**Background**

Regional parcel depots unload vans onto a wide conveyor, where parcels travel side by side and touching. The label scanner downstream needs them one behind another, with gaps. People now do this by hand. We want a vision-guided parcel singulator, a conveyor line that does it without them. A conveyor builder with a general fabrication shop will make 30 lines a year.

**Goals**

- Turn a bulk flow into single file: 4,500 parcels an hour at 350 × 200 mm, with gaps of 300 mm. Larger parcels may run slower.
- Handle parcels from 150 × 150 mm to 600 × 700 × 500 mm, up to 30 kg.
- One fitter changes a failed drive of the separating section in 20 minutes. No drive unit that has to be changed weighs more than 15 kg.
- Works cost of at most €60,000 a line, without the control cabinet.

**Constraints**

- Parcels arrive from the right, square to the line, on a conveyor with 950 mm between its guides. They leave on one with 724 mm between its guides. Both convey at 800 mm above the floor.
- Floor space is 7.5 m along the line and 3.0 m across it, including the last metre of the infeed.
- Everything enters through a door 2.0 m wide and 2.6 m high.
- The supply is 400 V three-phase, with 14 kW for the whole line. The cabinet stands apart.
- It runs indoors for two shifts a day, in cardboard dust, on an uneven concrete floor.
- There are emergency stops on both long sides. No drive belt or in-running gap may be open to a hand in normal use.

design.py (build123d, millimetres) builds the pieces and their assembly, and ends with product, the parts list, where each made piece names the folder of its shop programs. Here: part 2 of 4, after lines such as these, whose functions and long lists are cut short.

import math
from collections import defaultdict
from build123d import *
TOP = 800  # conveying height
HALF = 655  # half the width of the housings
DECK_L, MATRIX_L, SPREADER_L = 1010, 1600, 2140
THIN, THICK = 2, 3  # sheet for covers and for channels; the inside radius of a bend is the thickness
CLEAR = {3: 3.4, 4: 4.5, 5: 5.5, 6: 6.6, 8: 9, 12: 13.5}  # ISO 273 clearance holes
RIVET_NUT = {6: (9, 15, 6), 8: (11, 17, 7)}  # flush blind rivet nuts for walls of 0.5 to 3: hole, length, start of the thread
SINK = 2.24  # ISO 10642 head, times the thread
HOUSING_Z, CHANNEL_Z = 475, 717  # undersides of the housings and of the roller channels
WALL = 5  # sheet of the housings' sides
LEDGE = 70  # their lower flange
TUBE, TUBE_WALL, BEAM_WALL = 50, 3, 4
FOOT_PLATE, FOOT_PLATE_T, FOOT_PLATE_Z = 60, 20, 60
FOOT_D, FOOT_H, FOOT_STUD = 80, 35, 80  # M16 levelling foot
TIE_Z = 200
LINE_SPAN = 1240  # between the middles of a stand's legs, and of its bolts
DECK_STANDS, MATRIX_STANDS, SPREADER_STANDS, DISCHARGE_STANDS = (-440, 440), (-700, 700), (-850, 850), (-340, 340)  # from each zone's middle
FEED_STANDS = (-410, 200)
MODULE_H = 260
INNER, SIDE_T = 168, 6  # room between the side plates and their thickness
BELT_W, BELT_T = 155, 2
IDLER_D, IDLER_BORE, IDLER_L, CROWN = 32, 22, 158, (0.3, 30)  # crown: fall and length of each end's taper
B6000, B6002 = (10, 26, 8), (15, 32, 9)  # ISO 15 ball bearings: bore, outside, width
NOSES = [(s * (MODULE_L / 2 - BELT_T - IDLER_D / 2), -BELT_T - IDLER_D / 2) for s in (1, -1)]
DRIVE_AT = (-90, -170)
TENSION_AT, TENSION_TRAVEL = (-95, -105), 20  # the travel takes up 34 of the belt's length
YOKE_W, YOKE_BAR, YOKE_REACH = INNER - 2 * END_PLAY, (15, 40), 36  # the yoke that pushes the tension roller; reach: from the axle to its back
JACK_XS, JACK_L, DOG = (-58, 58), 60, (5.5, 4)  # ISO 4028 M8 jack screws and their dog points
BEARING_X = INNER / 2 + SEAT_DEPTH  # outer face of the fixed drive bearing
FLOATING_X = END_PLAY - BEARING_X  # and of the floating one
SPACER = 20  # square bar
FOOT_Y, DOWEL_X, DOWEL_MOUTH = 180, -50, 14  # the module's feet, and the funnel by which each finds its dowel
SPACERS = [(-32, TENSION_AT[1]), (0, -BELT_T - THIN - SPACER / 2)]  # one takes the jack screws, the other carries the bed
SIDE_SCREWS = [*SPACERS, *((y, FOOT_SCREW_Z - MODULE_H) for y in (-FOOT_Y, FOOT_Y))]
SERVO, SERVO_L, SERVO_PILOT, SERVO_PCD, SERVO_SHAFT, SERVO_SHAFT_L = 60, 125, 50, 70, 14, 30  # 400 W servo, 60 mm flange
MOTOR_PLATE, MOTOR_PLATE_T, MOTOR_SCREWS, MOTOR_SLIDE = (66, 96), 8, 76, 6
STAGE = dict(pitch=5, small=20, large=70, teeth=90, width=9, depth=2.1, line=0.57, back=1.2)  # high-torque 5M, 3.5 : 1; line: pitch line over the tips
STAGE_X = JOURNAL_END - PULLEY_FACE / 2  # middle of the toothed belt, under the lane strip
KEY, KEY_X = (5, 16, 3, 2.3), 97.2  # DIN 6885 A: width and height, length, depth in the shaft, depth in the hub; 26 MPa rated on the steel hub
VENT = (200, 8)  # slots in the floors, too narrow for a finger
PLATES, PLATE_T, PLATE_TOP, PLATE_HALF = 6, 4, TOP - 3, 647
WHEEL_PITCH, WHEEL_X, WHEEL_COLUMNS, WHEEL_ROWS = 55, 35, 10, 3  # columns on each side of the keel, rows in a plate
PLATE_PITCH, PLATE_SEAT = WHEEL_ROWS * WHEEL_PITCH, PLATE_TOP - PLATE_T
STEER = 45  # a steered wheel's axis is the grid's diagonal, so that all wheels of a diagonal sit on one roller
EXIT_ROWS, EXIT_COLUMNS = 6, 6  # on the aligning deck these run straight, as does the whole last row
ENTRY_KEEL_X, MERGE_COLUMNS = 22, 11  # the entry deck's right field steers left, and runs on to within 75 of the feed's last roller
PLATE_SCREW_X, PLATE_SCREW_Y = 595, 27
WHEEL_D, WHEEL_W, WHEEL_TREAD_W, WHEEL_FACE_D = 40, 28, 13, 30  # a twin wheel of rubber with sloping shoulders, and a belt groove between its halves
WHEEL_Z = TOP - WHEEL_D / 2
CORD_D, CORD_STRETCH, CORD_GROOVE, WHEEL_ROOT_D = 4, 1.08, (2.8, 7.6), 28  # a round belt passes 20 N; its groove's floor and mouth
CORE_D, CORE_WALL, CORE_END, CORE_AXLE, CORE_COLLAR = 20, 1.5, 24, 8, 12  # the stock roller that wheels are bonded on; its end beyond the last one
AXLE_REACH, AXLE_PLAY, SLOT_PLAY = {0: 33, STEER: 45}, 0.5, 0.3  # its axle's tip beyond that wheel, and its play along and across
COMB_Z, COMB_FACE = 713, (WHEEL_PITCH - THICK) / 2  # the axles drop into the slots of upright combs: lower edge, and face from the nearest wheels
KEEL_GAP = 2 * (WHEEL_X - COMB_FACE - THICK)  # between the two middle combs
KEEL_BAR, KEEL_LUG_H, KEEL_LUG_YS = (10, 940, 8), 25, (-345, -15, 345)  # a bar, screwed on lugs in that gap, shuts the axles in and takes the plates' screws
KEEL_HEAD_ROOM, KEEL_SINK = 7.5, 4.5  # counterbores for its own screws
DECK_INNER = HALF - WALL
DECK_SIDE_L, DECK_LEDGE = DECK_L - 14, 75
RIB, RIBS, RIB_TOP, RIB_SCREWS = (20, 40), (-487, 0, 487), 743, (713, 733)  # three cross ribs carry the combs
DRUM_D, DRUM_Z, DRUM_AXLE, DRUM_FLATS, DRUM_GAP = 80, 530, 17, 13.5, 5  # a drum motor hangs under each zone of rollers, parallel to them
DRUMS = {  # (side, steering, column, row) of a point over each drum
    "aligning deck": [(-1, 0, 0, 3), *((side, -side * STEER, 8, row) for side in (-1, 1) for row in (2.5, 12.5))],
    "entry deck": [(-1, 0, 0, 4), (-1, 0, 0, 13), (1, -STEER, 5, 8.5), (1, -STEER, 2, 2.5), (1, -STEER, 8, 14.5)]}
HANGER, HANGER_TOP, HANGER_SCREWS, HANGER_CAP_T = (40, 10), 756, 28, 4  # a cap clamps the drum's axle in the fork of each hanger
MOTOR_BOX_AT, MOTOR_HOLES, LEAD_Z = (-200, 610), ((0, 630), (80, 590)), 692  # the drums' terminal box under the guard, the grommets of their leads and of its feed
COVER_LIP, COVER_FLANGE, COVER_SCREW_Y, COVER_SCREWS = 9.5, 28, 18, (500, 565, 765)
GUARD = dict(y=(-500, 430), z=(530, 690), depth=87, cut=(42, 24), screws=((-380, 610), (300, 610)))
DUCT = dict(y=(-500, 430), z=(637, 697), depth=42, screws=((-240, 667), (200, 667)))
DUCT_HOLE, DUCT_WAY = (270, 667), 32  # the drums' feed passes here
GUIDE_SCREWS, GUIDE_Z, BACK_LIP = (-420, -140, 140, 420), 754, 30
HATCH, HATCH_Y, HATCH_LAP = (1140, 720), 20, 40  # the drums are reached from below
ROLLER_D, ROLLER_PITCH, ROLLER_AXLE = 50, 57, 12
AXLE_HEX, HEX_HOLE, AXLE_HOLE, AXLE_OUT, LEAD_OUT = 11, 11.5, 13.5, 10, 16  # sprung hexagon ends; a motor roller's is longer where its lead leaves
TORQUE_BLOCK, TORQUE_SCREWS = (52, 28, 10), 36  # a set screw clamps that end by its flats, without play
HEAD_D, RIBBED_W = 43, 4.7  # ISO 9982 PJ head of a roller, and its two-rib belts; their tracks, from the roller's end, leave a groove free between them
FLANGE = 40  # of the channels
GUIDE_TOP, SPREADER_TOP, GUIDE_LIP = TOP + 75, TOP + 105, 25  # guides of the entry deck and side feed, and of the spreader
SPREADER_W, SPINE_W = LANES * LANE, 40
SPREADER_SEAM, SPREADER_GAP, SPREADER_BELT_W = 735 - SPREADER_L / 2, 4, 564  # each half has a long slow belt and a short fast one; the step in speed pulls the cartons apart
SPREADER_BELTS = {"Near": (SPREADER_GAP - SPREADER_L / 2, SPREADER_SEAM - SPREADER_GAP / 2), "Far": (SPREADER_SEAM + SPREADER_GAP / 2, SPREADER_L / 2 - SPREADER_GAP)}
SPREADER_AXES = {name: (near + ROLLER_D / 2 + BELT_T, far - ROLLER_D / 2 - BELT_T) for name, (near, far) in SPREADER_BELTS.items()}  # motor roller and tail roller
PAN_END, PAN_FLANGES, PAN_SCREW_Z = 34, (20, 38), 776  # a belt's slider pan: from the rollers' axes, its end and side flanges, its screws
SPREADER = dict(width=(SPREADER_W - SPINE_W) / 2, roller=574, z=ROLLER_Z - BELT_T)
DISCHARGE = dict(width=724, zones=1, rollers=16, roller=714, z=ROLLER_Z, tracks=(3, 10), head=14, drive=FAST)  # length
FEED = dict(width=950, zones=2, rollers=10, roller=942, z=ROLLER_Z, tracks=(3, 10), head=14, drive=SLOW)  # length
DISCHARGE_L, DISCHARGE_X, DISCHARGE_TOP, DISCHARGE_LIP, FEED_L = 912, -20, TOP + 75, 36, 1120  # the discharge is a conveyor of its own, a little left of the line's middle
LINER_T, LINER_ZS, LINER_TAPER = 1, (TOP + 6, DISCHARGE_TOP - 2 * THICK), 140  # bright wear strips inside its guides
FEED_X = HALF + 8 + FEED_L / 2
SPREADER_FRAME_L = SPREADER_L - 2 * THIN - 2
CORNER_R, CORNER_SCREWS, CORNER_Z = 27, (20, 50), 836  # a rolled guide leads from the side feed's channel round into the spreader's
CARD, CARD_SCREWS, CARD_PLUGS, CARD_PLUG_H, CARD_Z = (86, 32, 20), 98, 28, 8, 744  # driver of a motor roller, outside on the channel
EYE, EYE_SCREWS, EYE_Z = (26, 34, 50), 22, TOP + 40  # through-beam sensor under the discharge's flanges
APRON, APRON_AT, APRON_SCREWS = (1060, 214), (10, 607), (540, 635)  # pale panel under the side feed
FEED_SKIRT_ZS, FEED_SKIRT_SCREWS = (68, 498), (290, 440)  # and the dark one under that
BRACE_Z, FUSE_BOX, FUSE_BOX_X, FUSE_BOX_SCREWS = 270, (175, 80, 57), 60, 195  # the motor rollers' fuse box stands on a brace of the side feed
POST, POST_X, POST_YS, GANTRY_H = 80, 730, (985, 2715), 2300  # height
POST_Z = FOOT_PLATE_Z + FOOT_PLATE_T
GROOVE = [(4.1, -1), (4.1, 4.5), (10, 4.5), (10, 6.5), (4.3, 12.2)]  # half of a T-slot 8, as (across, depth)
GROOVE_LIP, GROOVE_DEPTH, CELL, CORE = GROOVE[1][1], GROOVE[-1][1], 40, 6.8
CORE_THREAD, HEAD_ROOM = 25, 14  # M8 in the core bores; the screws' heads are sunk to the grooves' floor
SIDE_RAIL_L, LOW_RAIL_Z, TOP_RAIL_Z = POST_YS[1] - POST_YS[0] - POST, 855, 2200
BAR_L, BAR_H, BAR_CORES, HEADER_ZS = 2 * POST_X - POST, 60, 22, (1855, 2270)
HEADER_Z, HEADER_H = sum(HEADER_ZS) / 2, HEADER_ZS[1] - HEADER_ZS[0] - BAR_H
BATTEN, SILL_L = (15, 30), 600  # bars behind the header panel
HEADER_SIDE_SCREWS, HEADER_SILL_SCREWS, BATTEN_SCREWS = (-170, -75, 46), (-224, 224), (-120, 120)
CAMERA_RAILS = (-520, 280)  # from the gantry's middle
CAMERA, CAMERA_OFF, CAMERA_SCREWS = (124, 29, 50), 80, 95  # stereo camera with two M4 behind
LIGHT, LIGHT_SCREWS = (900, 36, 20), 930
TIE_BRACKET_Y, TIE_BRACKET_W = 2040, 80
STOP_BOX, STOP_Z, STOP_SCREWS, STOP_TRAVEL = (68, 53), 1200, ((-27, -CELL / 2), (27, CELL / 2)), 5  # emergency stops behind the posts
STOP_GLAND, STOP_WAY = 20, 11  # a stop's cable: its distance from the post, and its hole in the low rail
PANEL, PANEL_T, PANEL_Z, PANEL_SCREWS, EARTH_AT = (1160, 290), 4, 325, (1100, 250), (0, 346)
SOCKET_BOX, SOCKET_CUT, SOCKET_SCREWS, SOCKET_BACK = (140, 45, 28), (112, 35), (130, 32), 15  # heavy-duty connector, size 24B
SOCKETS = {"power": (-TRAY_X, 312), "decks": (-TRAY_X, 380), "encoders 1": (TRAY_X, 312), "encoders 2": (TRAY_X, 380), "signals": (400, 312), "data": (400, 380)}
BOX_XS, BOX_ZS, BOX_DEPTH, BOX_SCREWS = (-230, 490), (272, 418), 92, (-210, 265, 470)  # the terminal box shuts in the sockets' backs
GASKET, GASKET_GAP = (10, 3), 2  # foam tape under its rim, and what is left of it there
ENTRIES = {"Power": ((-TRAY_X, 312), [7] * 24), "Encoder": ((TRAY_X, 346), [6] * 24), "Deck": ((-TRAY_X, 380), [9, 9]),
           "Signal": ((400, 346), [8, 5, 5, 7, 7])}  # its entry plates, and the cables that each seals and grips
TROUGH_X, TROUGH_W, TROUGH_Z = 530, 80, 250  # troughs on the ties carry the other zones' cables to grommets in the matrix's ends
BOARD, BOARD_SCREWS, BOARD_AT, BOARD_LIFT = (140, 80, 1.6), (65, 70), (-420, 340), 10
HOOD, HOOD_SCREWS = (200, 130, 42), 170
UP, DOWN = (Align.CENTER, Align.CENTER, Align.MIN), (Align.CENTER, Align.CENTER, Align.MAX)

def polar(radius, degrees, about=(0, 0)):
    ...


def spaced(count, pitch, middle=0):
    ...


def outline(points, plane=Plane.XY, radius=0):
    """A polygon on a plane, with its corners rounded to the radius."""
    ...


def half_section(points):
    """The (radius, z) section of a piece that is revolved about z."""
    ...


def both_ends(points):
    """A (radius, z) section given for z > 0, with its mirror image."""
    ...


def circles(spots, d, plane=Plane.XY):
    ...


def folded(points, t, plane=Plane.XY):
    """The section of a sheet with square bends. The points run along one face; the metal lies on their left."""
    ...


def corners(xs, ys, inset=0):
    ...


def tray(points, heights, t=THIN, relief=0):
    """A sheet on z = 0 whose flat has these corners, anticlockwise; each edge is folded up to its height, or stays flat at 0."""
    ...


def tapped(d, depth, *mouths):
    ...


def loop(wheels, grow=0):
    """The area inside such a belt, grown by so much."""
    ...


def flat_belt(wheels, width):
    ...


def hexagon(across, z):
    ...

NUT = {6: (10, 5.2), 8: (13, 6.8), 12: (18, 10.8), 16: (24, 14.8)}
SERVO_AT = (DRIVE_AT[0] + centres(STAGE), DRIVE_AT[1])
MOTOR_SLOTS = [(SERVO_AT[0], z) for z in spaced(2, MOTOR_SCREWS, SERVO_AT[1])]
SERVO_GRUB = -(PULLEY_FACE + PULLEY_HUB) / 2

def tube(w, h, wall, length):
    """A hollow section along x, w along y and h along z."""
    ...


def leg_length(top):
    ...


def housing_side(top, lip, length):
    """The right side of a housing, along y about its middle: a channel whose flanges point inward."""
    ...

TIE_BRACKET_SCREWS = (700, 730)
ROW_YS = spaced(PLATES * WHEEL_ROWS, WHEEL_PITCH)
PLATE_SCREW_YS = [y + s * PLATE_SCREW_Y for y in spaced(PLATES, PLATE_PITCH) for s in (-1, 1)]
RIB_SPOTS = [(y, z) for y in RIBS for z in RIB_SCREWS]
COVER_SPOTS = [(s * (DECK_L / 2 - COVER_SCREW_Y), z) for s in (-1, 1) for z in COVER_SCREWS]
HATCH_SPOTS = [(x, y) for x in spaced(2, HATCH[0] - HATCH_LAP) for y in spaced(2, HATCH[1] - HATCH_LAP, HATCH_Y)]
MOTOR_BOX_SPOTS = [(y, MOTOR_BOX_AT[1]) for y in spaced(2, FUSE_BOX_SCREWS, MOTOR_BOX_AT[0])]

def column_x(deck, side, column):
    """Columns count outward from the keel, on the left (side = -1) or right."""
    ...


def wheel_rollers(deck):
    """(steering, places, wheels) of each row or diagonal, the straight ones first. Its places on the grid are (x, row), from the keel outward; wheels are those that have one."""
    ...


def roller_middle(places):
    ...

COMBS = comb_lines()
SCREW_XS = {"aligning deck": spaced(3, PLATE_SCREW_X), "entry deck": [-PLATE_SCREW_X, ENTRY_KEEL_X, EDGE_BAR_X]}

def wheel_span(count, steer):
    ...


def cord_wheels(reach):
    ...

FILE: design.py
def make_round_belt(reach):
    """Round a wheel at the origin and a drum on +x."""
    path = loop(cord_wheels(reach)).outer_wire()
    with BuildPart() as cord:
        with BuildSketch(Plane(path @ 0, x_dir=(0, 0, 1), z_dir=path % 0)):
            RegularPolygon(CORD_D / 2, 8, major_radius=False, rotation=22.5)
        sweep(path=path)
    return cord.part


def drum_ends(deck, side, steer, column, row):
    """The outer faces of a drum's hangers, which touch the combs or end ribs that bound its field."""
    columns = MERGE_COLUMNS if (deck, side) == ("entry deck", 1) else WHEEL_COLUMNS
    xs = [column_x(deck, side, 0) - side * COMB_FACE, column_x(deck, side, columns - 1) + side * COMB_FACE]
    if (deck, steer) == ("aligning deck", 0):
        xs = spaced(2, 2 * (column_x(deck, 1, EXIT_COLUMNS - 1) + COMB_FACE))
    over, axis = Vector(column_x(deck, side, column), ROW_YS[0] + row * WHEEL_PITCH), Vector(*polar(1, steer))
    start, end = sorted((x - over.X) / axis.X for x in xs)
    if steer:
        near, far = sorted((y - over.Y) / axis.Y for y in spaced(2, 2 * RIBS[-1] - RIB[0]))
        start, end = max(start, near) + HANGER[0] / 2, min(end, far) - HANGER[0] / 2
    return over + axis * start, over + axis * end


def drum_length(deck, drum):
    start, end = drum_ends(deck, *drum)
    return int((end - start).length)


DRUM_LENGTHS = sorted({drum_length(deck, drum) for deck in DRUMS for drum in DRUMS[deck]})
CORD_REACHES = sorted(reach for n in range(5) for reach in (n * WHEEL_PITCH, (n + 0.5) * WHEEL_PITCH * math.cos(math.radians(STEER))))  # from a roller to its drum, seen from above


def make_drum_shell(length):
    """The steel shell of a drum motor, with its end housings."""
    r, bore, end = DRUM_D / 2, DRUM_AXLE / 2 + 0.05, length / 2 - HANGER[1] - DRUM_GAP
    with BuildPart() as shell:
        revolve(half_section(both_ends([(r, end), (bore, end), (bore, end - 20), (r - 2, end - 20)])))
    return shell.part


def make_drum_axle(length):
    """It carries the stator and the planetary gear; its flats take the torque."""
    with BuildPart() as axle:
        Cylinder(DRUM_AXLE / 2, length)
        Cylinder(DRUM_D / 2 - 5, 230)
        with Locations(*((x, 0, z) for x in spaced(2, DRUM_FLATS + DRUM_AXLE) for z in spaced(2, length))):
            Box(DRUM_AXLE, DRUM_AXLE, 2 * (HANGER[1] + AXLE_PLAY), mode=Mode.SUBTRACT)
    return axle.part


def make_drum_hanger():
    """y is up, from the drum's axis; z = 0 is its outer face."""
    foot = -DRUM_AXLE / 2
    with BuildPart() as hanger:
        with BuildSketch():
            add(outline(corners(spaced(2, HANGER[0]), (foot + 0.1, HANGER_TOP - DRUM_Z))))
            with Locations((0, foot)):
                RectangleRounded(DRUM_FLATS + 0.2, 2 * DRUM_AXLE, 2, mode=Mode.SUBTRACT)
        extrude(amount=HANGER[1])
        add(tapped(5, 12, *(Plane((x, foot + 0.1, HANGER[1] / 2), z_dir=(0, -1, 0)) for x in spaced(2, HANGER_SCREWS))), mode=Mode.SUBTRACT)
    return hanger.part


def make_hanger_cap():
    with BuildPart() as cap:
        with BuildSketch():
            RectangleRounded(HANGER[0] + 2, HANGER[1] + 4, 2)
            with GridLocations(HANGER_SCREWS, 0, 2, 1):
                Circle(CLEAR[5] / 2, mode=Mode.SUBTRACT)
        extrude(amount=-HANGER_CAP_T)
    return cap.part


def comb(name):
    """Along x from its line's start; y is the line's z. It has a slot for each row or diagonal that ends in it, so that it fits either side, and a wider one where a tube passes."""
    deck, (line, _) = COMBS[name]
    start, end = (Vector(*p) for p in line)
    way, length = (end - start).normalized(), (end - start).length
    with BuildPart() as plate:
        with BuildSketch():
            add(outline(corners((0, length), (RIB_TOP if abs(start.Y + end.Y) / 2 > RIBS[-1] else COMB_Z, PLATE_SEAT))))
            for steer, places, _ in wheel_rollers(deck):
                axis, middle = Vector(*polar(1, steer)), roller_middle(places) - start
                sine, cosine = way.cross(axis).Z, way.dot(axis)
                if abs(sine) < 0.5:
                    continue
                reach = middle.cross(way).Z / sine
                at, past = middle.dot(way) + reach * cosine, abs(reach) - wheel_span(len(places), steer) / 2
                if past < AXLE_REACH[abs(steer)] and -THICK < at < length + THICK:
                    d = CORE_AXLE if past > 0 else CORE_D + 4
                    with Locations((at, WHEEL_Z - d / 2)):
                        RectangleRounded((d + SLOT_PLAY + THICK * abs(cosine)) / abs(sine), WHEEL_D, 1, align=(Align.CENTER, Align.MIN), mode=Mode.SUBTRACT)
            if abs(way.Y) > 0.5:  # it straddles the ribs
                with Locations(*(((y - start.Y) * way.Y, RIB_TOP) for y in RIBS)):
                    Rectangle(RIB[0] + SLOT_PLAY, RIB[1], align=(Align.CENTER, Align.MAX), mode=Mode.SUBTRACT)
        extrude(amount=THICK / 2, both=True)
    return plate.part


def make_keel_comb():
    return comb("Keel comb")


def make_side_comb():
    return comb("Side comb")


def make_step_comb():
    return comb("Step comb")


def make_cross_comb():
    return comb("Cross comb")


def make_corner_comb():
    return comb("Corner comb")


def make_end_comb():
    return comb("End comb")


def make_straight_comb():
    return comb("Straight comb")


def make_merge_comb():
    return comb("Merge comb")


def make_merge_end_comb():
    return comb("Merge end comb")


def make_keel_bar():
    with BuildPart() as bar:
        Box(*KEEL_BAR, align=DOWN)
        with Locations(*((0, y) for y in PLATE_SCREW_YS)):
            Hole(2)
        with Locations(*((0, y) for y in KEEL_LUG_YS)):
            CounterBoreHole(CLEAR[4] / 2, KEEL_HEAD_ROOM / 2, KEEL_SINK)
    return bar.part


def make_keel_lug():
    with BuildPart() as lug:
        Box(KEEL_GAP, KEEL_GAP, KEEL_LUG_H, align=DOWN)
        add(tapped(4, 11, Plane.XY), mode=Mode.SUBTRACT)
    return lug.part


def deck_side(hand, ledge=True):
    """hand: 1 on the right, with the duct; -1 on the left, with the drive. Toward the side feed the wheels leave no room for a ledge."""
    web, low = Plane.YZ.offset(DECK_INNER), HOUSING_Z + WALL
    with BuildPart() as side:
        if ledge:
            add(housing_side(PLATE_SEAT, DECK_LEDGE, DECK_SIDE_L))
            extrude(circles([(PLATE_SCREW_X, y) for y in PLATE_SCREW_YS], 4, Plane.XY.offset(low + 1)), TOP, mode=Mode.SUBTRACT)
        else:
            extrude(folded([(HALF - LEDGE, HOUSING_Z), (HALF, HOUSING_Z), (HALF, PLATE_SEAT)], WALL, Plane.XZ), DECK_SIDE_L / 2, both=True)
        extrude(circles([(LINE_SPAN / 2, y) for y in DECK_STANDS], CLEAR[8]), low, mode=Mode.SUBTRACT)
        with BuildSketch(web):
            for d, spots in ((5, [*COVER_SPOTS, *((y, GUIDE_Z) for y in GUIDE_SCREWS if hand < 0)]), (RIVET_NUT[6][0], (DUCT if hand > 0 else GUARD)["screws"]),
                             (DUCT_WAY, [DUCT_HOLE] if hand > 0 else MOTOR_HOLES), *[(6, MOTOR_BOX_SPOTS)] * (hand < 0)):
                with Locations(*spots):
                    Circle(d / 2)
        extrude(amount=WALL, mode=Mode.SUBTRACT)
        with Locations(*(Plane((HALF, *spot), z_dir=(1, 0, 0)) for spot in RIB_SPOTS)):
            CounterSinkHole(CLEAR[6] / 2, SINK * 3, WALL, 90)
        if hand < 0:
            mirror(about=Plane.YZ, mode=Mode.REPLACE)
    return side.part


def make_deck_drive_side():
    return deck_side(-1)


def make_deck_duct_side():
    return deck_side(1)


def make_deck_feed_side():
    return deck_side(1, ledge=False)


def make_deck_floor():
    """Guards the underside, round the hatch."""
    with BuildPart() as floor:
        with BuildSketch():
            RectangleRounded(2 * (HALF - 2 * WALL) - 2, DECK_SIDE_L - 4, 5)
            with Locations(*((x, y) for x in spaced(2, LINE_SPAN) for y in DECK_STANDS)):
                Circle(CLEAR[8] / 2, mode=Mode.SUBTRACT)
            with Locations(*HATCH_SPOTS):
                Circle(RIVET_NUT[6][0] / 2, mode=Mode.SUBTRACT)
            with Locations((0, HATCH_Y)):
                RectangleRounded(*(side - 2 * HATCH_LAP for side in HATCH), 20, mode=Mode.SUBTRACT)
        extrude(amount=THIN)
    return floor.part


def make_deck_hatch():
    """Hangs from z = 0; the slots let the drums' cooling air in."""
    with BuildPart() as hatch:
        with BuildSketch():
            with Locations((0, HATCH_Y)):
                RectangleRounded(*HATCH, 10)
            with Locations(*HATCH_SPOTS):
                Circle(CLEAR[6] / 2, mode=Mode.SUBTRACT)
            with Locations((0, HATCH_Y)), GridLocations(480, 60, 2, 8):
                SlotOverall(*VENT, mode=Mode.SUBTRACT)
        extrude(amount=-THICK)
    return hatch.part


def make_deck_rib():
    """Along x; it hangs from z = 0."""
    with BuildPart() as rib:
        Box(2 * DECK_INNER, *RIB, align=DOWN)
        add(tapped(6, 17, *(Plane((s * DECK_INNER, 0, z - RIB_TOP), z_dir=(s, 0, 0)) for s in (1, -1) for z in RIB_SCREWS)), mode=Mode.SUBTRACT)
    return rib.part


def deck_end(top, lip, t):
    """x and y are the line's x and z; z = 0 is its outer face."""
    with BuildPart() as cover:
        add(tray(corners(spaced(2, 2 * (HALF - t)), (HOUSING_Z, top - 2 * t)), (0, COVER_FLANGE, lip, COVER_FLANGE), t))
        extrude(circles([(z, COVER_SCREW_Y - 0.5) for z in COVER_SCREWS], CLEAR[5], Plane.YZ), 2 * HALF, both=True, mode=Mode.SUBTRACT)
    return cover.part


def make_end_cover():
    return deck_end(PLATE_TOP, COVER_LIP, THIN)


def make_back_wall():
    """The entry deck's far cover, which rises as a guide. Toward the side feed its flange ends under the plates."""
    with BuildPart() as wall:
        add(deck_end(GUIDE_TOP, BACK_LIP, THICK))
        extrude(outline(corners((HALF - 2 * THICK, 2 * HALF), (PLATE_TOP - PLATE_T - 1, 2 * TOP))), 2 * BACK_LIP, mode=Mode.SUBTRACT)
    return wall.part


def make_entry_guide():
    """Along y, as on the right. It reaches over the deck's border, and stands 2 inside the line of the spreader's guide."""
    outer, inner, knee, top = HALF + THICK, SPREADER_W / 2 + 1, PLATE_TOP + 2 + THICK, GUIDE_TOP - THICK
    section = [(outer, GUIDE_Z - 8), (outer, knee), (inner, knee), (inner, top), (SPREADER_W / 2 + GUIDE_LIP, top)]
    with BuildPart() as wall:
        extrude(folded(section, THICK, Plane.XZ), DECK_L / 2 - COVER_FLANGE - 5, both=True)
        extrude(circles([(y, GUIDE_Z) for y in GUIDE_SCREWS], CLEAR[5], Plane.YZ), outer, mode=Mode.SUBTRACT)
    return wall.part


def make_drive_guard():
    """x and y are the line's y and z; z = 0 is its outer face."""
    (y0, z0), (y1, _), (_, z1), _ = corners(GUARD["y"], GUARD["z"], 2 * THIN)
    with BuildPart() as guard:
        add(tray([(y0, z0), (y1, z0), (y1, z1), (y0 + GUARD["cut"][0], z1), (y0, z1 - GUARD["cut"][1])], [GUARD["depth"] - THIN - 0.5] * 5, relief=1))
        with Locations(*GUARD["screws"]):
            Hole(CLEAR[6] / 2)
    return guard.part


def make_cable_duct():
    """Open at its far end; x is the line's -y."""
    with BuildPart() as duct:
        depth = DUCT["depth"] - THIN - 0.5
        add(tray(corners((-DUCT["y"][1], -DUCT["y"][0]), DUCT["z"], 2 * THIN), (depth, depth, depth, 0)))
        with Locations(*((-y, z) for y, z in DUCT["screws"])):
            Hole(CLEAR[6] / 2)
    return duct.part


def make_grommet(wall):
    r = DUCT_WAY / 2
    with BuildPart() as grommet:
        revolve(half_section(both_ends([(r - 3, wall / 2 + 2), (r + 2, wall / 2 + 2), (r + 2, wall / 2), (r, wall / 2)])))
    return grommet.part


def make_cable_sleeve():
    """Hangs by its collar from z = 0, through both walls of a low rail."""
    with BuildPart() as sleeve:
        Cylinder(STOP_WAY / 2 + 2, 2, align=UP)
        Cylinder(STOP_WAY / 2 + 0.2, CELL + 2, align=DOWN)
        Hole(3)
    return sleeve.part


# ================================================================ pieces: roller zones
SPREADER_X = (SPINE_W + SPREADER["width"]) / 2  # middle of a spreader roller
SPINE_H = PLATE_TOP - CHANNEL_Z
EYE_X = DISCHARGE["width"] / 2 + FLANGE / 2


def roller_ys(zone):
    return [y for axes in SPREADER_AXES.values() for y in axes] if zone is SPREADER else spaced(zone["zones"] * zone["rollers"], ROLLER_PITCH)


def motor_ys(zone):
    return roller_ys(zone)[::2] if zone is SPREADER else roller_ys(zone)[zone["rollers"] // 2::zone["rollers"]]


def card_ys(zone):
    return [y + 3 * CARD_SCREWS for y in motor_ys(zone)] if zone is SPREADER else spaced(zone["zones"], zone["rollers"] * ROLLER_PITCH)


def pan_screws(*belts):
    """(y, z) of the screws that hold these belts' pans."""
    return [(y, PAN_SCREW_Z) for near, far in map(SPREADER_AXES.get, belts) for y in spaced(3, (far - near) / 2 - 2 * PAN_END, (near + far) / 2)]


def channel(zone, inner, length, top, lip, stands):
    """The right channel of a roller zone; it rises as the side guide, and its flanges point outward."""
    with BuildPart() as side:
        extrude(folded([(inner + lip, top), (inner, top), (inner, CHANNEL_Z), (inner + FLANGE, CHANNEL_Z)], THICK, Plane.XZ), length / 2, both=True)
        with BuildSketch(Plane.YZ):
            with Locations(*((y, zone["z"]) for y in roller_ys(zone))):
                RegularPolygon(HEX_HOLE / 2, 6, major_radius=False)
        extrude(amount=HALF, mode=Mode.SUBTRACT)
        extrude(circles([(y, CARD_Z) for card in card_ys(zone) for y in spaced(2, CARD_SCREWS, card)], 3, Plane.YZ), HALF, mode=Mode.SUBTRACT)
        extrude(circles([(y, zone["z"]) for block in motor_ys(zone) for y in spaced(2, TORQUE_SCREWS, block)], 5, Plane.YZ), HALF, mode=Mode.SUBTRACT)
        extrude(circles([(inner + FLANGE / 2, y) for y in {s * y for y in stands for s in (1, -1)}], CLEAR[8]), CHANNEL_Z + THICK, mode=Mode.SUBTRACT)
    return side.part


def make_right_spreader_channel():
    with BuildPart() as side:
        add(channel(SPREADER, SPREADER_W / 2, SPREADER_FRAME_L, SPREADER_TOP, GUIDE_LIP, SPREADER_STANDS))
        extrude(circles(pan_screws(*SPREADER_BELTS), CLEAR[6], Plane.YZ), HALF, mode=Mode.SUBTRACT)
    return side.part


def make_left_spreader_channel():
    with BuildPart() as side:
        mirror(make_right_spreader_channel(), Plane.YZ)
    return side.part


def make_discharge_channel():
    with BuildPart() as side:
        add(channel(DISCHARGE, DISCHARGE["width"] / 2, DISCHARGE_L, DISCHARGE_TOP, DISCHARGE_LIP, DISCHARGE_STANDS))
        extrude(circles([(0, EYE_Z)], 10, Plane.YZ), HALF, mode=Mode.SUBTRACT)
        with Locations(*((EYE_X, y, DISCHARGE_TOP) for y in spaced(2, EYE_SCREWS))):
            CounterSinkHole(CLEAR[3] / 2, SINK * 1.5, THICK, 90)
    return side.part


def make_guide_liner():
    """x and y are the line's y and z. Its leading end slopes, so that no carton catches on it."""
    end, (low, high) = DISCHARGE_L / 2 - 10, LINER_ZS
    with BuildPart() as liner:
        extrude(outline([(-end, low), (end, low), (end - LINER_TAPER, high), (-end, high)], radius=2), LINER_T / 2, both=True)
        with Locations((0, EYE_Z)):
            Hole(5)
    return liner.part


def make_feed_channel():
    with BuildPart() as side:
        add(channel(FEED, FEED["width"] / 2, FEED_L, GUIDE_TOP, GUIDE_LIP, FEED_STANDS))
        extrude(circles([(y - FEED_L / 2, CORNER_Z) for y in CORNER_SCREWS], 5, Plane.YZ), HALF, mode=Mode.SUBTRACT)
    return side.part


def make_corner_guide():
    """The origin is the end of the feed channel's outer face, with x and y as in the line."""
    reach, tail, toe = SPREADER_W / 2 - 1 - (FEED_X - FEED_L / 2), CORNER_SCREWS[1] + 12, -CORNER_R - 2
    with BuildPart() as guide:
        with BuildSketch() as section:
            Polygon((tail, 0), (reach, 0), (reach, toe), (reach + THICK, toe), (reach + THICK, -THICK), (tail, -THICK), align=None)
            fillet(section.vertices().sort_by_distance((reach + THICK, -THICK))[0], CORNER_R - THICK)
            fillet(section.vertices().sort_by_distance((reach, 0))[0], CORNER_R)
        extrude(amount=CORNER_Z - TOP - 2, both=True)
        extrude(circles([(x, 0) for x in CORNER_SCREWS], CLEAR[5], Plane.XZ), THICK, mode=Mode.SUBTRACT)
    return guide.part


def make_torque_block():
    """On z = 0, about a motor roller's axle, which its set screw presses on the floor of the window."""
    with BuildPart() as block:
        with BuildSketch():
            RectangleRounded(*TORQUE_BLOCK[:2], 3)
            with Locations((0, 0.2)):
                RectangleRounded(16, AXLE_HEX + 0.4, 2, mode=Mode.SUBTRACT)
            with GridLocations(TORQUE_SCREWS, 0, 2, 1):
                Circle(CLEAR[5] / 2, mode=Mode.SUBTRACT)
        extrude(amount=TORQUE_BLOCK[2])
        extrude(circles([(0, TORQUE_BLOCK[2] / 2)], 5, Plane.XZ), -TORQUE_BLOCK[1], mode=Mode.SUBTRACT)
    return block.part


def make_spine():
    """The dark strip between the spreader's halves, along x."""
    with BuildPart() as spine:
        add(tube(SPINE_W, SPINE_H, THICK, SPREADER_FRAME_L))
        for d, spots in ((AXLE_HOLE, [(y, SPREADER["z"]) for y in roller_ys(SPREADER)]), (RIVET_NUT[6][0], pan_screws(*SPREADER_BELTS))):
            extrude(circles([(y, z - CHANNEL_Z - SPINE_H / 2) for y, z in spots], d, Plane.XZ), SPINE_W, both=True, mode=Mode.SUBTRACT)
        extrude(circles([(y, 0) for y in SPREADER_STANDS], RIVET_NUT[6][0]), -SPINE_H, mode=Mode.SUBTRACT)
    return spine.part


def spreader_pan(belt):
    """Along y, and drawn upside down: z = 0 is the face that the belt slides on."""
    (near, far), (end, side) = SPREADER_AXES[belt], PAN_FLANGES
    screws_at = [(y - (near + far) / 2, TOP - BELT_T - z) for y, z in pan_screws(belt)]
    with BuildPart() as pan:
        add(tray(corners(spaced(2, SPREADER["width"] - 4 * THICK), spaced(2, far - near - 2 * PAN_END)), (end, side, end, side), THICK))
        extrude(circles(screws_at, CLEAR[6], Plane.YZ), HALF, mode=Mode.SUBTRACT)
        extrude(circles(screws_at, RIVET_NUT[6][0], Plane.YZ), -HALF, mode=Mode.SUBTRACT)
    return pan.part


def make_near_pan():
    return spreader_pan("Near")


def make_far_pan():
    return spreader_pan("Far")


def make_spreader_belt(belt):
    # elastic, and stretched by 1.5 % to 210 N a strand, so it needs no take-up
    return flat_belt([(y, SPREADER["z"], ROLLER_D / 2) for y in SPREADER_AXES[belt]], SPREADER_BELT_W)


def make_crowned_roller():
    """Its ends taper, which keeps a spreader belt on track."""
    r, end, bore = ROLLER_D / 2, SPREADER["roller"] / 2, ROLLER_AXLE / 2 + 0.05
    with BuildPart() as roller:
        revolve(half_section(both_ends([(r, end / 2), (r - CROWN[0], end), (bore, end), (bore, end - 20), (r - 1.5, end - 20)])))
    return roller.part


def make_roller(zone):
    """A steel tube with a bearing in each end and a head for two belts."""
    r, end, bore, hollow = ROLLER_D / 2, zone["roller"] / 2, ROLLER_AXLE / 2 + 0.05, zone["roller"] / 2 - zone["head"] - 3
    head = [(r, end - zone["head"]), (HEAD_D / 2, end - zone["head"]), (HEAD_D / 2, end)]  # without its ribs
    with BuildPart() as roller:
        revolve(half_section([*head, *both_ends([(bore, end), (bore, hollow), (r - 1.5, hollow)]), (r, -end)]))
    return roller.part


def make_roller_axle(zone, motor=False):
    """Its collars keep the roller off the channels. In a motor roller it carries the stator and the planetary gear."""
    r, face, end = ROLLER_AXLE / 2, zone["width"] / 2 - 0.5, zone["roller"] / 2 + 0.1
    with BuildPart() as axle:
        revolve(half_section(both_ends([(0, face), (r + 2, face), (r + 2, end), (r, end)])))
        for s in (1, -1):
            extrude(hexagon(AXLE_HEX, s * face), LEAD_OUT if motor and s > 0 else s * AXLE_OUT)
        if motor:
            extrude(circles([(0, 0)], ROLLER_D - 6, Plane.XY.offset(end - 20)), -220)
    return axle.part


def make_roller_belt():
    return flat_belt([(x, 0, HEAD_D / 2) for x in (0, ROLLER_PITCH)], RIBBED_W)


def eared_box(size, screws, d, ear):
    """A bought case on z = 0, with an ear for a screw at each end."""
    with BuildPart() as case:
        Box(*size, align=UP)
        chamfer(case.edges().group_by(Axis.Z)[-1], 2)
        Box(screws + 3 * d, min(size[1], 32), ear, align=UP)
        with GridLocations(screws, 0, 2, 1):
            Hole(CLEAR[d] / 2)
    return case.part


def make_driver_card():
    with BuildPart() as card:
        add(eared_box(CARD, CARD_SCREWS, 3, 3))
        with Locations((0, 0, CARD[2])), GridLocations(CARD_PLUGS, 0, 3, 1):  # bus in, motor, bus out
            Box(16, 10, 8, align=UP)
    return card.part


def make_fuse_box():
    return eared_box(FUSE_BOX, FUSE_BOX_SCREWS, 6, 3)


def make_photo_eye():
    """Hangs from z = 0 and looks toward -x."""
    with BuildPart() as eye:
        Box(*EYE, align=DOWN)
        extrude(circles([(0, EYE_Z - DISCHARGE_TOP + THICK)], 12, Plane.YZ), -EYE[0] / 2 - 2)
        with GridLocations(0, EYE_SCREWS, 1, 2):
            Hole(1.5, 8)
    return eye.part


def make_feed_apron():
    with BuildPart() as apron:
        with BuildSketch():
            with Locations(APRON_AT):
                RectangleRounded(*APRON, 8)
            with Locations(*((y, CHANNEL_Z) for y in FEED_STANDS)):
                RectangleRounded(TUBE + 30, 2 * TUBE + 16, 4, mode=Mode.SUBTRACT)
            with Locations(*((y, z) for y in FEED_STANDS for z in APRON_SCREWS)):
                Circle(CLEAR[6] / 2, mode=Mode.SUBTRACT)
        extrude(amount=THIN)
    return apron.part


def make_feed_skirt():
    """Notched for the stands' ties and feet, and for the fuse box."""
    with BuildPart() as skirt:
        with BuildSketch():
            add(outline(corners(spaced(2, APRON[0], APRON_AT[0]), FEED_SKIRT_ZS), radius=8))
            with Locations(*((y, 0) for y in FEED_STANDS)):
                RectangleRounded(FOOT_PLATE + 6, 2 * TIE_Z + TUBE + 10, 4, mode=Mode.SUBTRACT)
            with Locations((FUSE_BOX_X, BRACE_Z + (TUBE + FUSE_BOX[2]) / 2)):
                RectangleRounded(FUSE_BOX[0] + 6, FUSE_BOX[2] + 6, 3, mode=Mode.SUBTRACT)
            with Locations(*((y, z) for y in FEED_STANDS for z in FEED_SKIRT_SCREWS)):
                Circle(CLEAR[6] / 2, mode=Mode.SUBTRACT)
        extrude(amount=THIN)
    return skirt.part


# ================================================================ pieces: gantry
POST_CORES = [(x, y) for x in spaced(2, CELL) for y in spaced(2, CELL)]
VOID = [(12.5, 7.5), (7.5, 12.5), (7.5, 17), (-7.5, 17), (-7.5, 12.5), (-12.5, 7.5)]  # hollow between two cells, toward one face


def profile_section(w, h, cores):
    """A slot-8 aluminium profile, with a groove in each cell of each face."""
    groove = outline([*((u, -v) for u, v in GROOVE), *((-u, -v) for u, v in GROOVE[::-1])])
    with BuildSketch() as section:
        RectangleRounded(w, h, 3)
        for turn, wide, high in ((0, w, h), (90, h, w), (180, w, h), (270, h, w)):
            with Locations(*(Rot(0, 0, turn) * Pos(u, high / 2) for u in spaced(wide // CELL, CELL))):
                add(groove, mode=Mode.SUBTRACT)
        with Locations(*cores):
            Circle(CORE / 2, mode=Mode.SUBTRACT)
        if w == POST:
            arm = [(u, v + (h - CELL) / 2) for u, v in VOID] + [(VOID[-1][0], VOID[0][0])] * (h == POST)
            Polygon(*(Vector(p).rotate(Axis.Z, turn) for turn in range(0, 360, 90 if h == POST else 180) for p in arm), align=None, mode=Mode.SUBTRACT)
    return section.sketch


def post_section():
    return profile_section(POST, POST, POST_CORES)


def rail_section():
    return profile_section(POST, CELL, [(x, 0) for x in spaced(2, CELL)])


def bar_section():
    return profile_section(BAR_H, CELL, [(x, 0) for x in spaced(2, BAR_CORES)])

def gantry_post(hand):
    """The near post on the left (hand = -1) or right; turned half round, it is the far post across from it."""
    with BuildPart() as post:
        extrude(Pos(0, 0, POST_Z) * post_section(), GANTRY_H - POST_Z)
        extrude(circles(POST_CORES, 8), POST_Z + CORE_THREAD, mode=Mode.SUBTRACT)
        with Locations(*(Plane((hand * POST / 2, -CELL / 2, z), z_dir=(hand, 0, 0)) for bar in HEADER_ZS for z in spaced(2, BAR_CORES, bar)),
                       *(Plane((x, -POST / 2, z), z_dir=(0, -1, 0)) for x in spaced(2, CELL) for z in (LOW_RAIL_Z, TOP_RAIL_Z))):
            CounterBoreHole(CLEAR[8] / 2, HEAD_ROOM / 2, GROOVE_DEPTH, POST)
    return post.part


def make_left_post():
    return gantry_post(-1)


def make_right_post():
    return gantry_post(1)


def end_tapped(section, length, cores):
    with BuildPart() as bar:
        extrude(section, length / 2, both=True)
        for s in (1, -1):
            extrude(circles([(x, 0) for x in spaced(2, cores)], 8, Plane.XY.offset(s * length / 2)), -s * CORE_THREAD, mode=Mode.SUBTRACT)
    return bar.part


def make_low_rail():
    """The cable of the near stop goes down through it."""
    with BuildPart() as rail:
        add(end_tapped(rail_section(), SIDE_RAIL_L, CELL))
        extrude(circles([(0, STOP_GLAND - SIDE_RAIL_L / 2)], STOP_WAY, Plane.XZ), CELL, both=True, mode=Mode.SUBTRACT)
    return rail.part


def make_top_rail():
    """Its outer face is +x."""
    with BuildPart() as rail:
        add(end_tapped(rail_section(), SIDE_RAIL_L, CELL))
        with Locations(*(Plane((POST / 2, 0, z), z_dir=(1, 0, 0)) for bar in CAMERA_RAILS for z in spaced(2, BAR_CORES, bar))):
            CounterBoreHole(CLEAR[8] / 2, HEAD_ROOM / 2, GROOVE_DEPTH, POST)
    return rail.part


def make_cross_bar():
    return end_tapped(bar_section(), BAR_L, BAR_CORES)


def make_post_plate():
    with BuildPart() as plate:
        Box(POST, POST, FOOT_PLATE_T, align=UP)
        Hole(8)
        with Locations(*POST_CORES):
            Hole(CLEAR[8] / 2)
    return plate.part


def make_post_cap():
    with BuildPart() as cap:
        with BuildSketch():
            RectangleRounded(POST, POST, 3)
        extrude(amount=3)
        extrude(circles(POST_CORES, CORE + 0.04), -8)  # its pegs have crush ribs
    return cap.part


def make_slot_nut():
    """z = 0 is the profile's face; the groove runs along x."""
    half = [(3.9, 1.2), (3.9, 0), (6.75, 0), (6.75, -4), (4.35, -6.4)]
    with BuildPart() as nut:
        extrude(outline([(s * u, v - GROOVE_LIP) for s in (1, -1) for u, v in half[::s]], Plane.YZ), 10, both=True)
        Hole(3)
    return nut.part


def batten(length, panel_screws):
    """Along z. It lies with x = 0 on the profile, whose groove is at y = 0; the panel is screwed to its -y face."""
    front = THIN - CELL / 2
    with BuildPart() as bar:
        with Locations((0, front)):
            Box(*BATTEN, length, align=(Align.MIN, Align.MIN, Align.CENTER))
        extrude(circles([(0, z) for z in BATTEN_SCREWS], CLEAR[6], Plane.YZ), BATTEN[0], mode=Mode.SUBTRACT)
        add(tapped(5, 10, *(Plane((BATTEN[0] / 2, front, z), z_dir=(0, -1, 0)) for z in panel_screws)), mode=Mode.SUBTRACT)
    return bar.part


def make_header_batten():
    return batten(HEADER_H - 1, [s * z for z in HEADER_SIDE_SCREWS for s in (1, -1)])


def make_header_sill():
    return batten(SILL_L, HEADER_SILL_SCREWS)


HEADER_SCREWS = [*((x, z) for x in spaced(2, BAR_L - BATTEN[0]) for z in HEADER_SIDE_SCREWS), *((x, (BATTEN[0] - HEADER_H) / 2) for x in HEADER_SILL_SCREWS)]


def make_header_panel():
    with BuildPart() as panel:
        with BuildSketch():
            RectangleRounded(BAR_L - 1, HEADER_H - 1, 2)
            with Locations(*HEADER_SCREWS):
                Circle(CLEAR[5] / 2, mode=Mode.SUBTRACT)
        extrude(amount=THIN)
    return panel.part


def make_tie_bracket():
    """Ties a low rail to the matrix frame."""
    rail, knee = POST_X - POST / 2, TOP - 25
    with BuildPart() as bracket:
        extrude(folded([(HALF + THICK, TIE_BRACKET_SCREWS[0] - 15), (HALF + THICK, knee), (rail, knee), (rail, LOW_RAIL_Z + 15)], THICK, Plane.XZ), TIE_BRACKET_W / 2, both=True)
        extrude(circles([(0, z) for z in TIE_BRACKET_SCREWS], CLEAR[8], Plane.YZ), POST_X, mode=Mode.SUBTRACT)
        extrude(circles([(y, LOW_RAIL_Z) for y in spaced(2, CELL)], CLEAR[6], Plane.YZ), POST_X, mode=Mode.SUBTRACT)
    return bracket.part


def make_camera_plate():
    with BuildPart() as plate:
        with BuildSketch():
            with Locations((0, CAMERA_OFF / 2)):
                RectangleRounded(CAMERA[0], CAMERA_OFF + 50, 6)
            with GridLocations(CELL, 0, 2, 1):
                SlotCenterToCenter(20, CLEAR[6], rotation=90, mode=Mode.SUBTRACT)
            with Locations((0, CAMERA_OFF)), GridLocations(CAMERA_SCREWS, 0, 2, 1):
                Circle(CLEAR[4] / 2, mode=Mode.SUBTRACT)
        extrude(amount=THICK)
    return plate.part


def make_camera():
    """Hangs from z = 0 and looks down: two depth lenses, a colour lens and a projector."""
    with BuildPart() as camera:
        with BuildSketch():
            RectangleRounded(*CAMERA[:2], 10)
        extrude(amount=-CAMERA[2])
        extrude(circles([(x, 0) for x in (-47.5, -24, 10, 47.5)], 12, Plane.XY.offset(-CAMERA[2])), 1.5, mode=Mode.SUBTRACT)
        extrude(circles([(0, -15)], 15, Plane.YZ), CAMERA[0] / 2 + 20)  # M12 Ethernet plug
        with GridLocations(CAMERA_SCREWS, 0, 2, 1):
            Hole(2, 7)
    return camera.part


def make_light_bar():
    return eared_box(LIGHT, LIGHT_SCREWS, 6, 3)


def make_stop_box():
    with BuildPart() as box:
        with BuildSketch():
            RectangleRounded(STOP_BOX[0], STOP_BOX[0], 5)
        extrude(amount=STOP_BOX[1])
        with Locations((0, 0, STOP_BOX[1])):
            with Locations(*STOP_SCREWS):
                CounterBoreHole(CLEAR[6] / 2, 5.6, STOP_BOX[1] - 3)
            Cylinder(15, 11, align=UP)
            Cylinder(9.1, 30, mode=Mode.SUBTRACT)
    return box.part


def make_stop_head():
    with BuildPart() as head:
        with Locations((0, 0, STOP_BOX[1] + 11 + STOP_TRAVEL)):
            Cylinder(20, 18, align=UP)
            fillet(head.edges().group_by(Axis.Z)[-1], 8)
            Cylinder(9, 22, align=DOWN)
    return head.part


# ================================================================ pieces: connector panel
def grid(middle, pitches):
    return [(x, y) for x in spaced(2, pitches[0], middle[0]) for y in spaced(2, pitches[1], middle[1])]


PANEL_SPOTS = grid((0, PANEL_Z), PANEL_SCREWS)
SOCKET_SPOTS = [p for at in SOCKETS.values() for p in grid(at, SOCKET_SCREWS)]
BOARD_HOLES = [(x, y) for x in spaced(3, BOARD_SCREWS[0]) for y in spaced(2, BOARD_SCREWS[1])]
BOARD_SPOTS = [(BOARD_AT[0] + x, BOARD_AT[1] + y) for x, y in BOARD_HOLES]
HOOD_SPOTS = [(x, BOARD_AT[1]) for x in spaced(2, HOOD_SCREWS, BOARD_AT[0])]
BOX_SPOTS = [(x, EARTH_AT[1]) for x in BOX_SCREWS]
GROMMET_SPOTS = [(x, TROUGH_Z) for x in (-TROUGH_X, TROUGH_X)]


def entry_holes(entry):
    """From the middle of that entry plate; many cables stand in two rows."""
    count = len(ENTRIES[entry][1])
    return [(x, y) for x in spaced(count // 2, 8.5) for y in (-7, 7)] if count > 6 else [(x, 0) for x in spaced(count, 18)]


def make_connector_panel():
    """x and y are the line's x and z."""
    with BuildPart() as panel:
        with BuildSketch():
            with Locations((0, PANEL_Z)):
                RectangleRounded(*PANEL, 5)
            with Locations(*SOCKETS.values()):
                RectangleRounded(*SOCKET_CUT, 3, mode=Mode.SUBTRACT)
            for d, spots in ((CLEAR[6], [*PANEL_SPOTS, EARTH_AT]), (4, [*SOCKET_SPOTS, *HOOD_SPOTS, *BOX_SPOTS]), (3, BOARD_SPOTS), (DUCT_WAY, GROMMET_SPOTS)):
                with Locations(*spots):
                    Circle(d / 2, mode=Mode.SUBTRACT)
        extrude(amount=-PANEL_T)
    return panel.part


def make_socket():
    with BuildPart() as socket:
        Box(*SOCKET_BOX[:2], 4, align=UP)
        with BuildSketch():
            RectangleRounded(SOCKET_CUT[0] + 8, SOCKET_CUT[1] + 8, 5)
        extrude(amount=SOCKET_BOX[2])
        Box(SOCKET_CUT[0] - 3, SOCKET_CUT[1] - 3, SOCKET_BACK, align=DOWN)
        with Locations((0, 0, SOCKET_BOX[2])):
            Box(*SOCKET_CUT, 12, align=DOWN, mode=Mode.SUBTRACT)
        with GridLocations(*SOCKET_SCREWS, 2, 2):
            Hole(CLEAR[4] / 2)
    return socket.part


def make_terminal_box():
    """x and y are the line's -x and z; z = 0 is its outer face. Its corners are sealed before it is coated."""
    with BuildPart() as box:
        add(tray(corners([-x for x in BOX_XS[::-1]], BOX_ZS, 2 * THIN), [BOX_DEPTH - GASKET_GAP] * 4))
        with BuildSketch():
            with Locations(*((-x, z) for (x, z), _ in ENTRIES.values())):
                RectangleRounded(*SOCKET_CUT, 3)
            with Locations(*((-x, z) for x, z in BOX_SPOTS)):
                Circle(CLEAR[4] / 2)
        extrude(amount=THIN, mode=Mode.SUBTRACT)
    return box.part


def make_box_gasket():
    with BuildPart() as gasket:
        extrude(outline(corners(BOX_XS, BOX_ZS, (THIN - GASKET[0]) / 2)), GASKET[1])
        extrude(outline(corners(BOX_XS, BOX_ZS, (THIN + GASKET[0]) / 2)), GASKET[1], mode=Mode.SUBTRACT)
    return gasket.part


def make_cable_entry(entry):
    """An elastomer plate that buttons into a size 24B cut-out; z = 0 is the middle of the wall."""
    with BuildPart() as plate:
        for z, lip, t in ((-THIN / 2 - 2, 3, 2), (-THIN / 2, 0, THIN), (THIN / 2, 5, 6)):
            with BuildSketch(Plane.XY.offset(z)):
                RectangleRounded(*(side + 2 * lip for side in SOCKET_CUT), 3 + lip)
            extrude(amount=t)
        for spot, d in zip(entry_holes(entry), ENTRIES[entry][1]):
            with Locations(spot):
                Hole(d / 2)
    return plate.part


def make_junction_board():
    with BuildPart() as board:
        Box(*BOARD, align=UP)
        with Locations(*BOARD_HOLES):
            Hole(1.6)
    return board.part


def make_board_hood():
    """Open below for the cables; z = 0 is its outer face."""
    with BuildPart() as hood:
        add(tray(corners(spaced(2, HOOD[0]), spaced(2, HOOD[1]), 2 * THIN), (0, *[HOOD[2] - 0.5] * 3)))
        with GridLocations(HOOD_SCREWS, 0, 2, 1):
            Hole(CLEAR[4] / 2)
    return hood.part


# ================================================================ putting it together
X, Y, Z = Vector(1, 0, 0), Vector(0, 1, 0), Vector(0, 0, 1)
PLACES, BODIES = defaultdict(list), defaultdict(list, frame=[])
JOINS, JOINTS, COUPLES, DRIVES, CABLES, ORDER = ([] for _ in range(6))


def put(piece, place, body="frame"):
    """Places one more copy of the piece, and gives its name."""
    PLACES[piece].append(place)
    BODIES[body].append(f"{piece}-{len(PLACES[piece])}")
    return BODIES[body][-1]


def across(x, y, z):
    """A place whose z axis is the line's x, and whose x and y are the line's y and z."""
    return Location(Plane((x, y, z), x_dir=Y, z_dir=X))


def facing(way, x, y, z):
    return Location(Plane((x, y, z), z_dir=way))


def point(place, x=0, y=0, z=0):
    return [round(v, 3) for v in (place * Pos(x, y, z)).position]


def heading(place, way):
    return (place * Pos(way)).position - place.position


def step(copies, way, travel):
    return {"put": copies if isinstance(copies, list) else [copies], "from": list(way), "travel": travel}


def screws(piece, at, way, spots, body="frame", then=()):
    """The step in which screws go in at these spots of the place; their heads look that way. then: how they are brought there, from the place outward."""
    # every screw goes in with medium threadlocker
    names, travel = [put(piece, at * facing(way, *spot), body) for spot in spots], int(piece.rpartition("x")[2]) + 5
    return {"put": names, "path": [list(heading(at, way) * travel), *map(list, then)]} if then else step(names, heading(at, way), travel)


def rivet_nuts(d, at, way, spots, *pieces, long=False):
    """The step in which rivet nuts are set at these spots of the place, each in the nearest copy of these pieces."""
    walls, nuts = {f"{piece}-{k}": Vector(point(place, 1)) for piece in pieces for k, place in enumerate(PLACES[piece], 1)}, []
    for place in (at * facing(way, *spot) for spot in spots):
        nuts.append(put(f"Long rivet nut M{d}" if long else f"Rivet nut M{d}", place))
        JOINS.append([nuts[-1], min(walls, key=lambda wall: (walls[wall] - place.position).length), "crimp"])
    return step(nuts, heading(at, way), 25)


def group(name, first, *steps):
    return {"group": name, "steps": [{"put": first if isinstance(first, list) else [first]}, *steps]}


def wound(*copies, how="wound"):
    return {"put": list(copies), "in_place": how}


def hinge(body, place):
    """The body turns about the z axis of the place."""
    JOINTS.append({"name": body, "type": "hinge", "on": "frame", "moves": body, "at": point(place), "axis": list(heading(place, Z))})
    return body


def bearing(name, place, shaft_body, housing_body):
    return [put(f"{name} inner ring", place, shaft_body), put(f"{name} outer ring", place, housing_body)]


def belted(follower, wheel, driver, driving_wheel, belt, **more):
    COUPLES.append({"follows": follower, "drive": driver, "between": [wheel, driving_wheel], "belt": belt, **more})


def fit_idler(name, place):
    """A roller on its axle and two bearings, built aside."""
    axle, roller = put("Idler axle", place), put("Idler roller", place, hinge(name, place))
    bearings = [bearing("Idler bearing", place * Pos(0, 0, z), "frame", name) for z in (-IDLER_L / 2, IDLER_L / 2 - B6000[2])]
    JOINS.extend(join for inner, outer in bearings for join in ([inner, axle, "glue"], [outer, roller, "press"]))  # retaining compound on the axle
    ORDER.append(group(name, roller, step(bearings[0], -X, 20), step(axle, X, 180), step(bearings[1], X, 30)))
    return roller


def fit_module(at, name):
    """One belt of the matrix with its servo, built aside as a group of that name. The belt goes on slack, and is stretched once the free plate is on."""
    drive, servo = f"{name} belt", f"{name} servo"
    rollers = [f"{name} rear nose", f"{name} front nose", f"{name} tension roller"]
    outer, flange = INNER / 2 + SIDE_T, INNER / 2 - MOTOR_PLATE_T

    # frame
    side, free = put("Drive side plate", at * across(INNER / 2, 0, 0)), put("Free side plate", at * across(-INNER / 2, 0, 0))
    bars = [*(put("Module spacer", at * Pos(0, *spot)) for spot in SPACERS), *(put("Module foot", at * Pos(0, y, -MODULE_H)) for y in (-FOOT_Y, FOOT_Y))]
    ties = {s: [put("Countersunk screw M6x16", at * facing(X * s, s * outer, *spot)) for spot in SIDE_SCREWS] for s in (1, -1)}
    bed = put("Slider bed", at * Pos(0, 0, -BELT_T))

    # rollers, belt and take-up
    idlers = [fit_idler(roller, at * across(0, *spot)) for roller, spot in zip(rollers, [*NOSES, TENSION_AT])]
    axle_screws = screws("Button screw M5x10", at, X, [(outer, *spot) for spot in [*NOSES, TENSION_AT]])
    back, level = TENSION_AT[0] + YOKE_REACH, TENSION_AT[1]
    yoke = put("Tension yoke", at * Location(Plane((0, back, level), x_dir=X, z_dir=-Y)))
    jacks = [put("Jack screw", at * facing(Y, x, back, level)) for x in JACK_XS]
    locks = [put("Jack nut", at * facing(Y, x, SPACERS[0][0] + SPACER / 2, level)) for x in JACK_XS]
    axis = at * across(0, *DRIVE_AT)
    core, lagging = put("Drive roller", axis, hinge(drive, axis)), put("Lagging", axis, drive)
    seats = (BEARING_X - B6002[2], FLOATING_X)
    bearings = [bearing("Drive bearing", axis * Pos(0, 0, x), drive, "frame") for x in seats]
    JOINS.extend([*([inner, core, "press"] for inner, _ in bearings), [bearings[0][1], side, "glue"]])  # the other outer ring floats, so the free plate slips off for a new belt
    belt = put("Module belt", at * across(0, 0, 0))
    for roller, idler in zip(rollers, idlers):
        belted(roller, idler, drive, lagging, belt, crossed=roller == rollers[2])

    # servo and toothed stage
    face = at * across(flange, *SERVO_AT)
    motor, shaft, plate = put("Servo", face), put("Servo shaft", face, hinge(servo, face)), put("Motor plate", face)
    motor_screws = [put("Cap screw M5x12", at * facing(-X, flange - 7, *polar(SERVO_PCD / 2, a, SERVO_AT))) for a in range(45, 360, 90)]
    plate_screws = [put("Button screw M6x12", at * across(outer, y, z)) for y, z in MOTOR_SLOTS]
    small = put("Servo pulley", at * across(STAGE_X, *SERVO_AT), servo)
    grub = put("Set screw M4x6", at * facing(-Z, STAGE_X + SERVO_GRUB, SERVO_AT[0], SERVO_AT[1] - SERVO_SHAFT / 2 - 6), servo)
    large, key = put("Roller pulley", axis * Pos(0, 0, STAGE_X), drive), put("Roller key", axis * Pos(B6002[0] / 2 - KEY[2], 0, KEY_X), drive)
    key_screw = screws("Set screw M5x10", axis, X, [(B6002[0] / 2 - KEY[2] + KEY[0] + 10, 0, STAGE_X)], drive) | {"travel": 50}
    toothed = put("Module toothed belt", axis * Pos(0, 0, STAGE_X))
    JOINS.append([lagging, core, "glue"])
    belted(servo, small, drive, large, toothed, ratio=STAGE["large"] / STAGE["small"])
    DRIVES.append({"joint": drive, "by": [motor, shaft], "rated": 4.3, "peak": 12.9, "speed": 5140})  # 1.27 N m and 3000 rpm through 3.5 : 1; 2.2 m/s

    ORDER.append(group(servo, [motor, shaft], step(small, X, 40), step(grub, -Z, 20), step(plate, X, 40), step(motor_screws, -X, 130)))
    ORDER.append(group(drive, core, step(lagging, -X, 180)))
    ORDER.append(group(
        name, side, step(bearings[0], -X, 20), step(bars, -X, 40), step(ties[1], X, 20), step("@" + drive, -X, 40), {"put": [key], "path": [[0, KEY[2] + 0.2, 0], [25, 0, 0]]}, step(large, X, 30), key_screw,
        step("@" + servo, -X, 40), step(plate_screws, X, 20), wound(toothed), step(bed, -X, 180), *(step("@" + roller, -X, 180) for roller in rollers), axle_screws,
        {"put": [yoke], "path": [[0, 16, 0], [0, 0, 45], [-180, 0, 0]]}, step(belt, -X, 200), step(bearings[1], -X, 20), step(free, -X, 20), step(ties[-1], -X, 20),
        step(jacks, Y, 60), step(locks, Y, 30)))


def fit_feet(at, spots):
    """Steps that screw levelling feet with their lock nuts in from below."""
    nuts = [put("Foot nut", at * Pos(*spot, FOOT_PLATE_Z - NUT[16][1])) for spot in spots]
    return [step(nuts, -Z, 20), step([put("Levelling foot", at * Pos(*spot)) for spot in spots], -Z, FOOT_STUD)]


def weld_stand(at, name, kind, span, top):
    """A welded H frame across x, built aside."""
    xs, turns = spaced(2, span), (90, -90) if top == HOUSING_Z else (-90, 90)  # the legs' drilled walls look outward, or inward
    beam, tie = put(f"{kind} beam", at * Pos(0, 0, top - TUBE / 2)), put(f"{kind} tie", at * Pos(0, 0, TIE_Z))
    upright = Location(Plane((0, 0, POST_Z + leg_length(top) / 2), x_dir=Z, z_dir=Y))
    legs = [put("Housing leg" if top == HOUSING_Z else "Channel leg", at * Pos(x, 0) * Rot(0, 0, turn) * upright) for x, turn in zip(xs, turns)]
    plates = [put("Foot plate", at * Pos(x, 0, FOOT_PLATE_Z)) for x in xs]
    JOINS.extend([one, other, "weld"] for one, plate in zip(legs, plates) for other in (beam, tie, plate))  # MAG fillets
    ORDER.append(group(name, beam, step(legs, -Z, 20), step(tie, heading(at, Y), 60), step(plates, -Z, 20)))
    return legs


def fit_stands(at, name, kinds, span, top, ys, brace=None):
    """Steps that set a zone's stands on their feet."""
    legs = [weld_stand(at * Pos(0, y), f"{name} stand {k + 1}", kind, span, top) for k, (kind, y) in enumerate(zip(kinds, ys))]
    steps = [step(f"@{name} stand {k + 1}", Z, 20) for k in range(len(ys))]
    if brace:
        bar = put(brace, at * Pos(span / 2, sum(ys) / 2, BRACE_Z) * Rot(0, 0, 90))
        JOINS.extend([bar, right, "weld"] for _, right in legs)
        steps.append(step(bar, heading(at, X), 60))
    steps.append(rivet_nuts(8, at, Z, [(x, y, top) for x in spaced(2, span) for y in ys], *(f"{kind} beam" for kind in kinds), long=True))
    return [*steps, *fit_feet(at, [(x, y) for x in spaced(2, span) for y in ys])]


def weld_grid(at, deck):
    """Steps that weld ribs and combs in a jig. Also gives each of these copies with its middle line and half its thickness."""
    grid = {put("Deck rib", at * Pos(0, y, RIB_TOP)): (Edge.make_line((-DECK_INNER, y), (DECK_INNER, y)), RIB[0] / 2) for y in RIBS}
    steps = [{"put": list(grid)}]
    for piece, (owner, lines) in COMBS.items():
        for start, end in ([Vector(*p) for p in line] for line in lines if owner == deck):
            one, line = put(piece, at * Location(Plane(start, x_dir=end - start, z_dir=(end - start).cross(Z)))), Edge.make_line(start, end)
            JOINS.extend([one, other, "weld"] for other in within(grid, line, 0.1))  # short MAG fillets
            grid[one] = line, THICK / 2
            steps.append(step(one, Z, 90))
    for spot in ((x, y) for x in keel_bars(deck) for y in KEEL_LUG_YS):
        lug = put("Keel lug", at * Pos(*spot, PLATE_SEAT - KEEL_BAR[2]))
        JOINS.extend([lug, other, "weld"] for other in within(grid, spot, KEEL_GAP / 2 + 0.1) if "comb" in other)  # from below, clear of the keel bar's seat
        steps.append(step(lug, Z, 40))
    return steps, grid


def within(grid, thing, gap):
    """The ribs and combs that come so near a point or a line, seen from above."""
    return [copy for copy, (line, half) in grid.items() if line.distance_to(thing) < half + gap]


def keel_bars(deck):
    return [x for x in SCREW_XS[deck] if abs(x) != PLATE_SCREW_X]
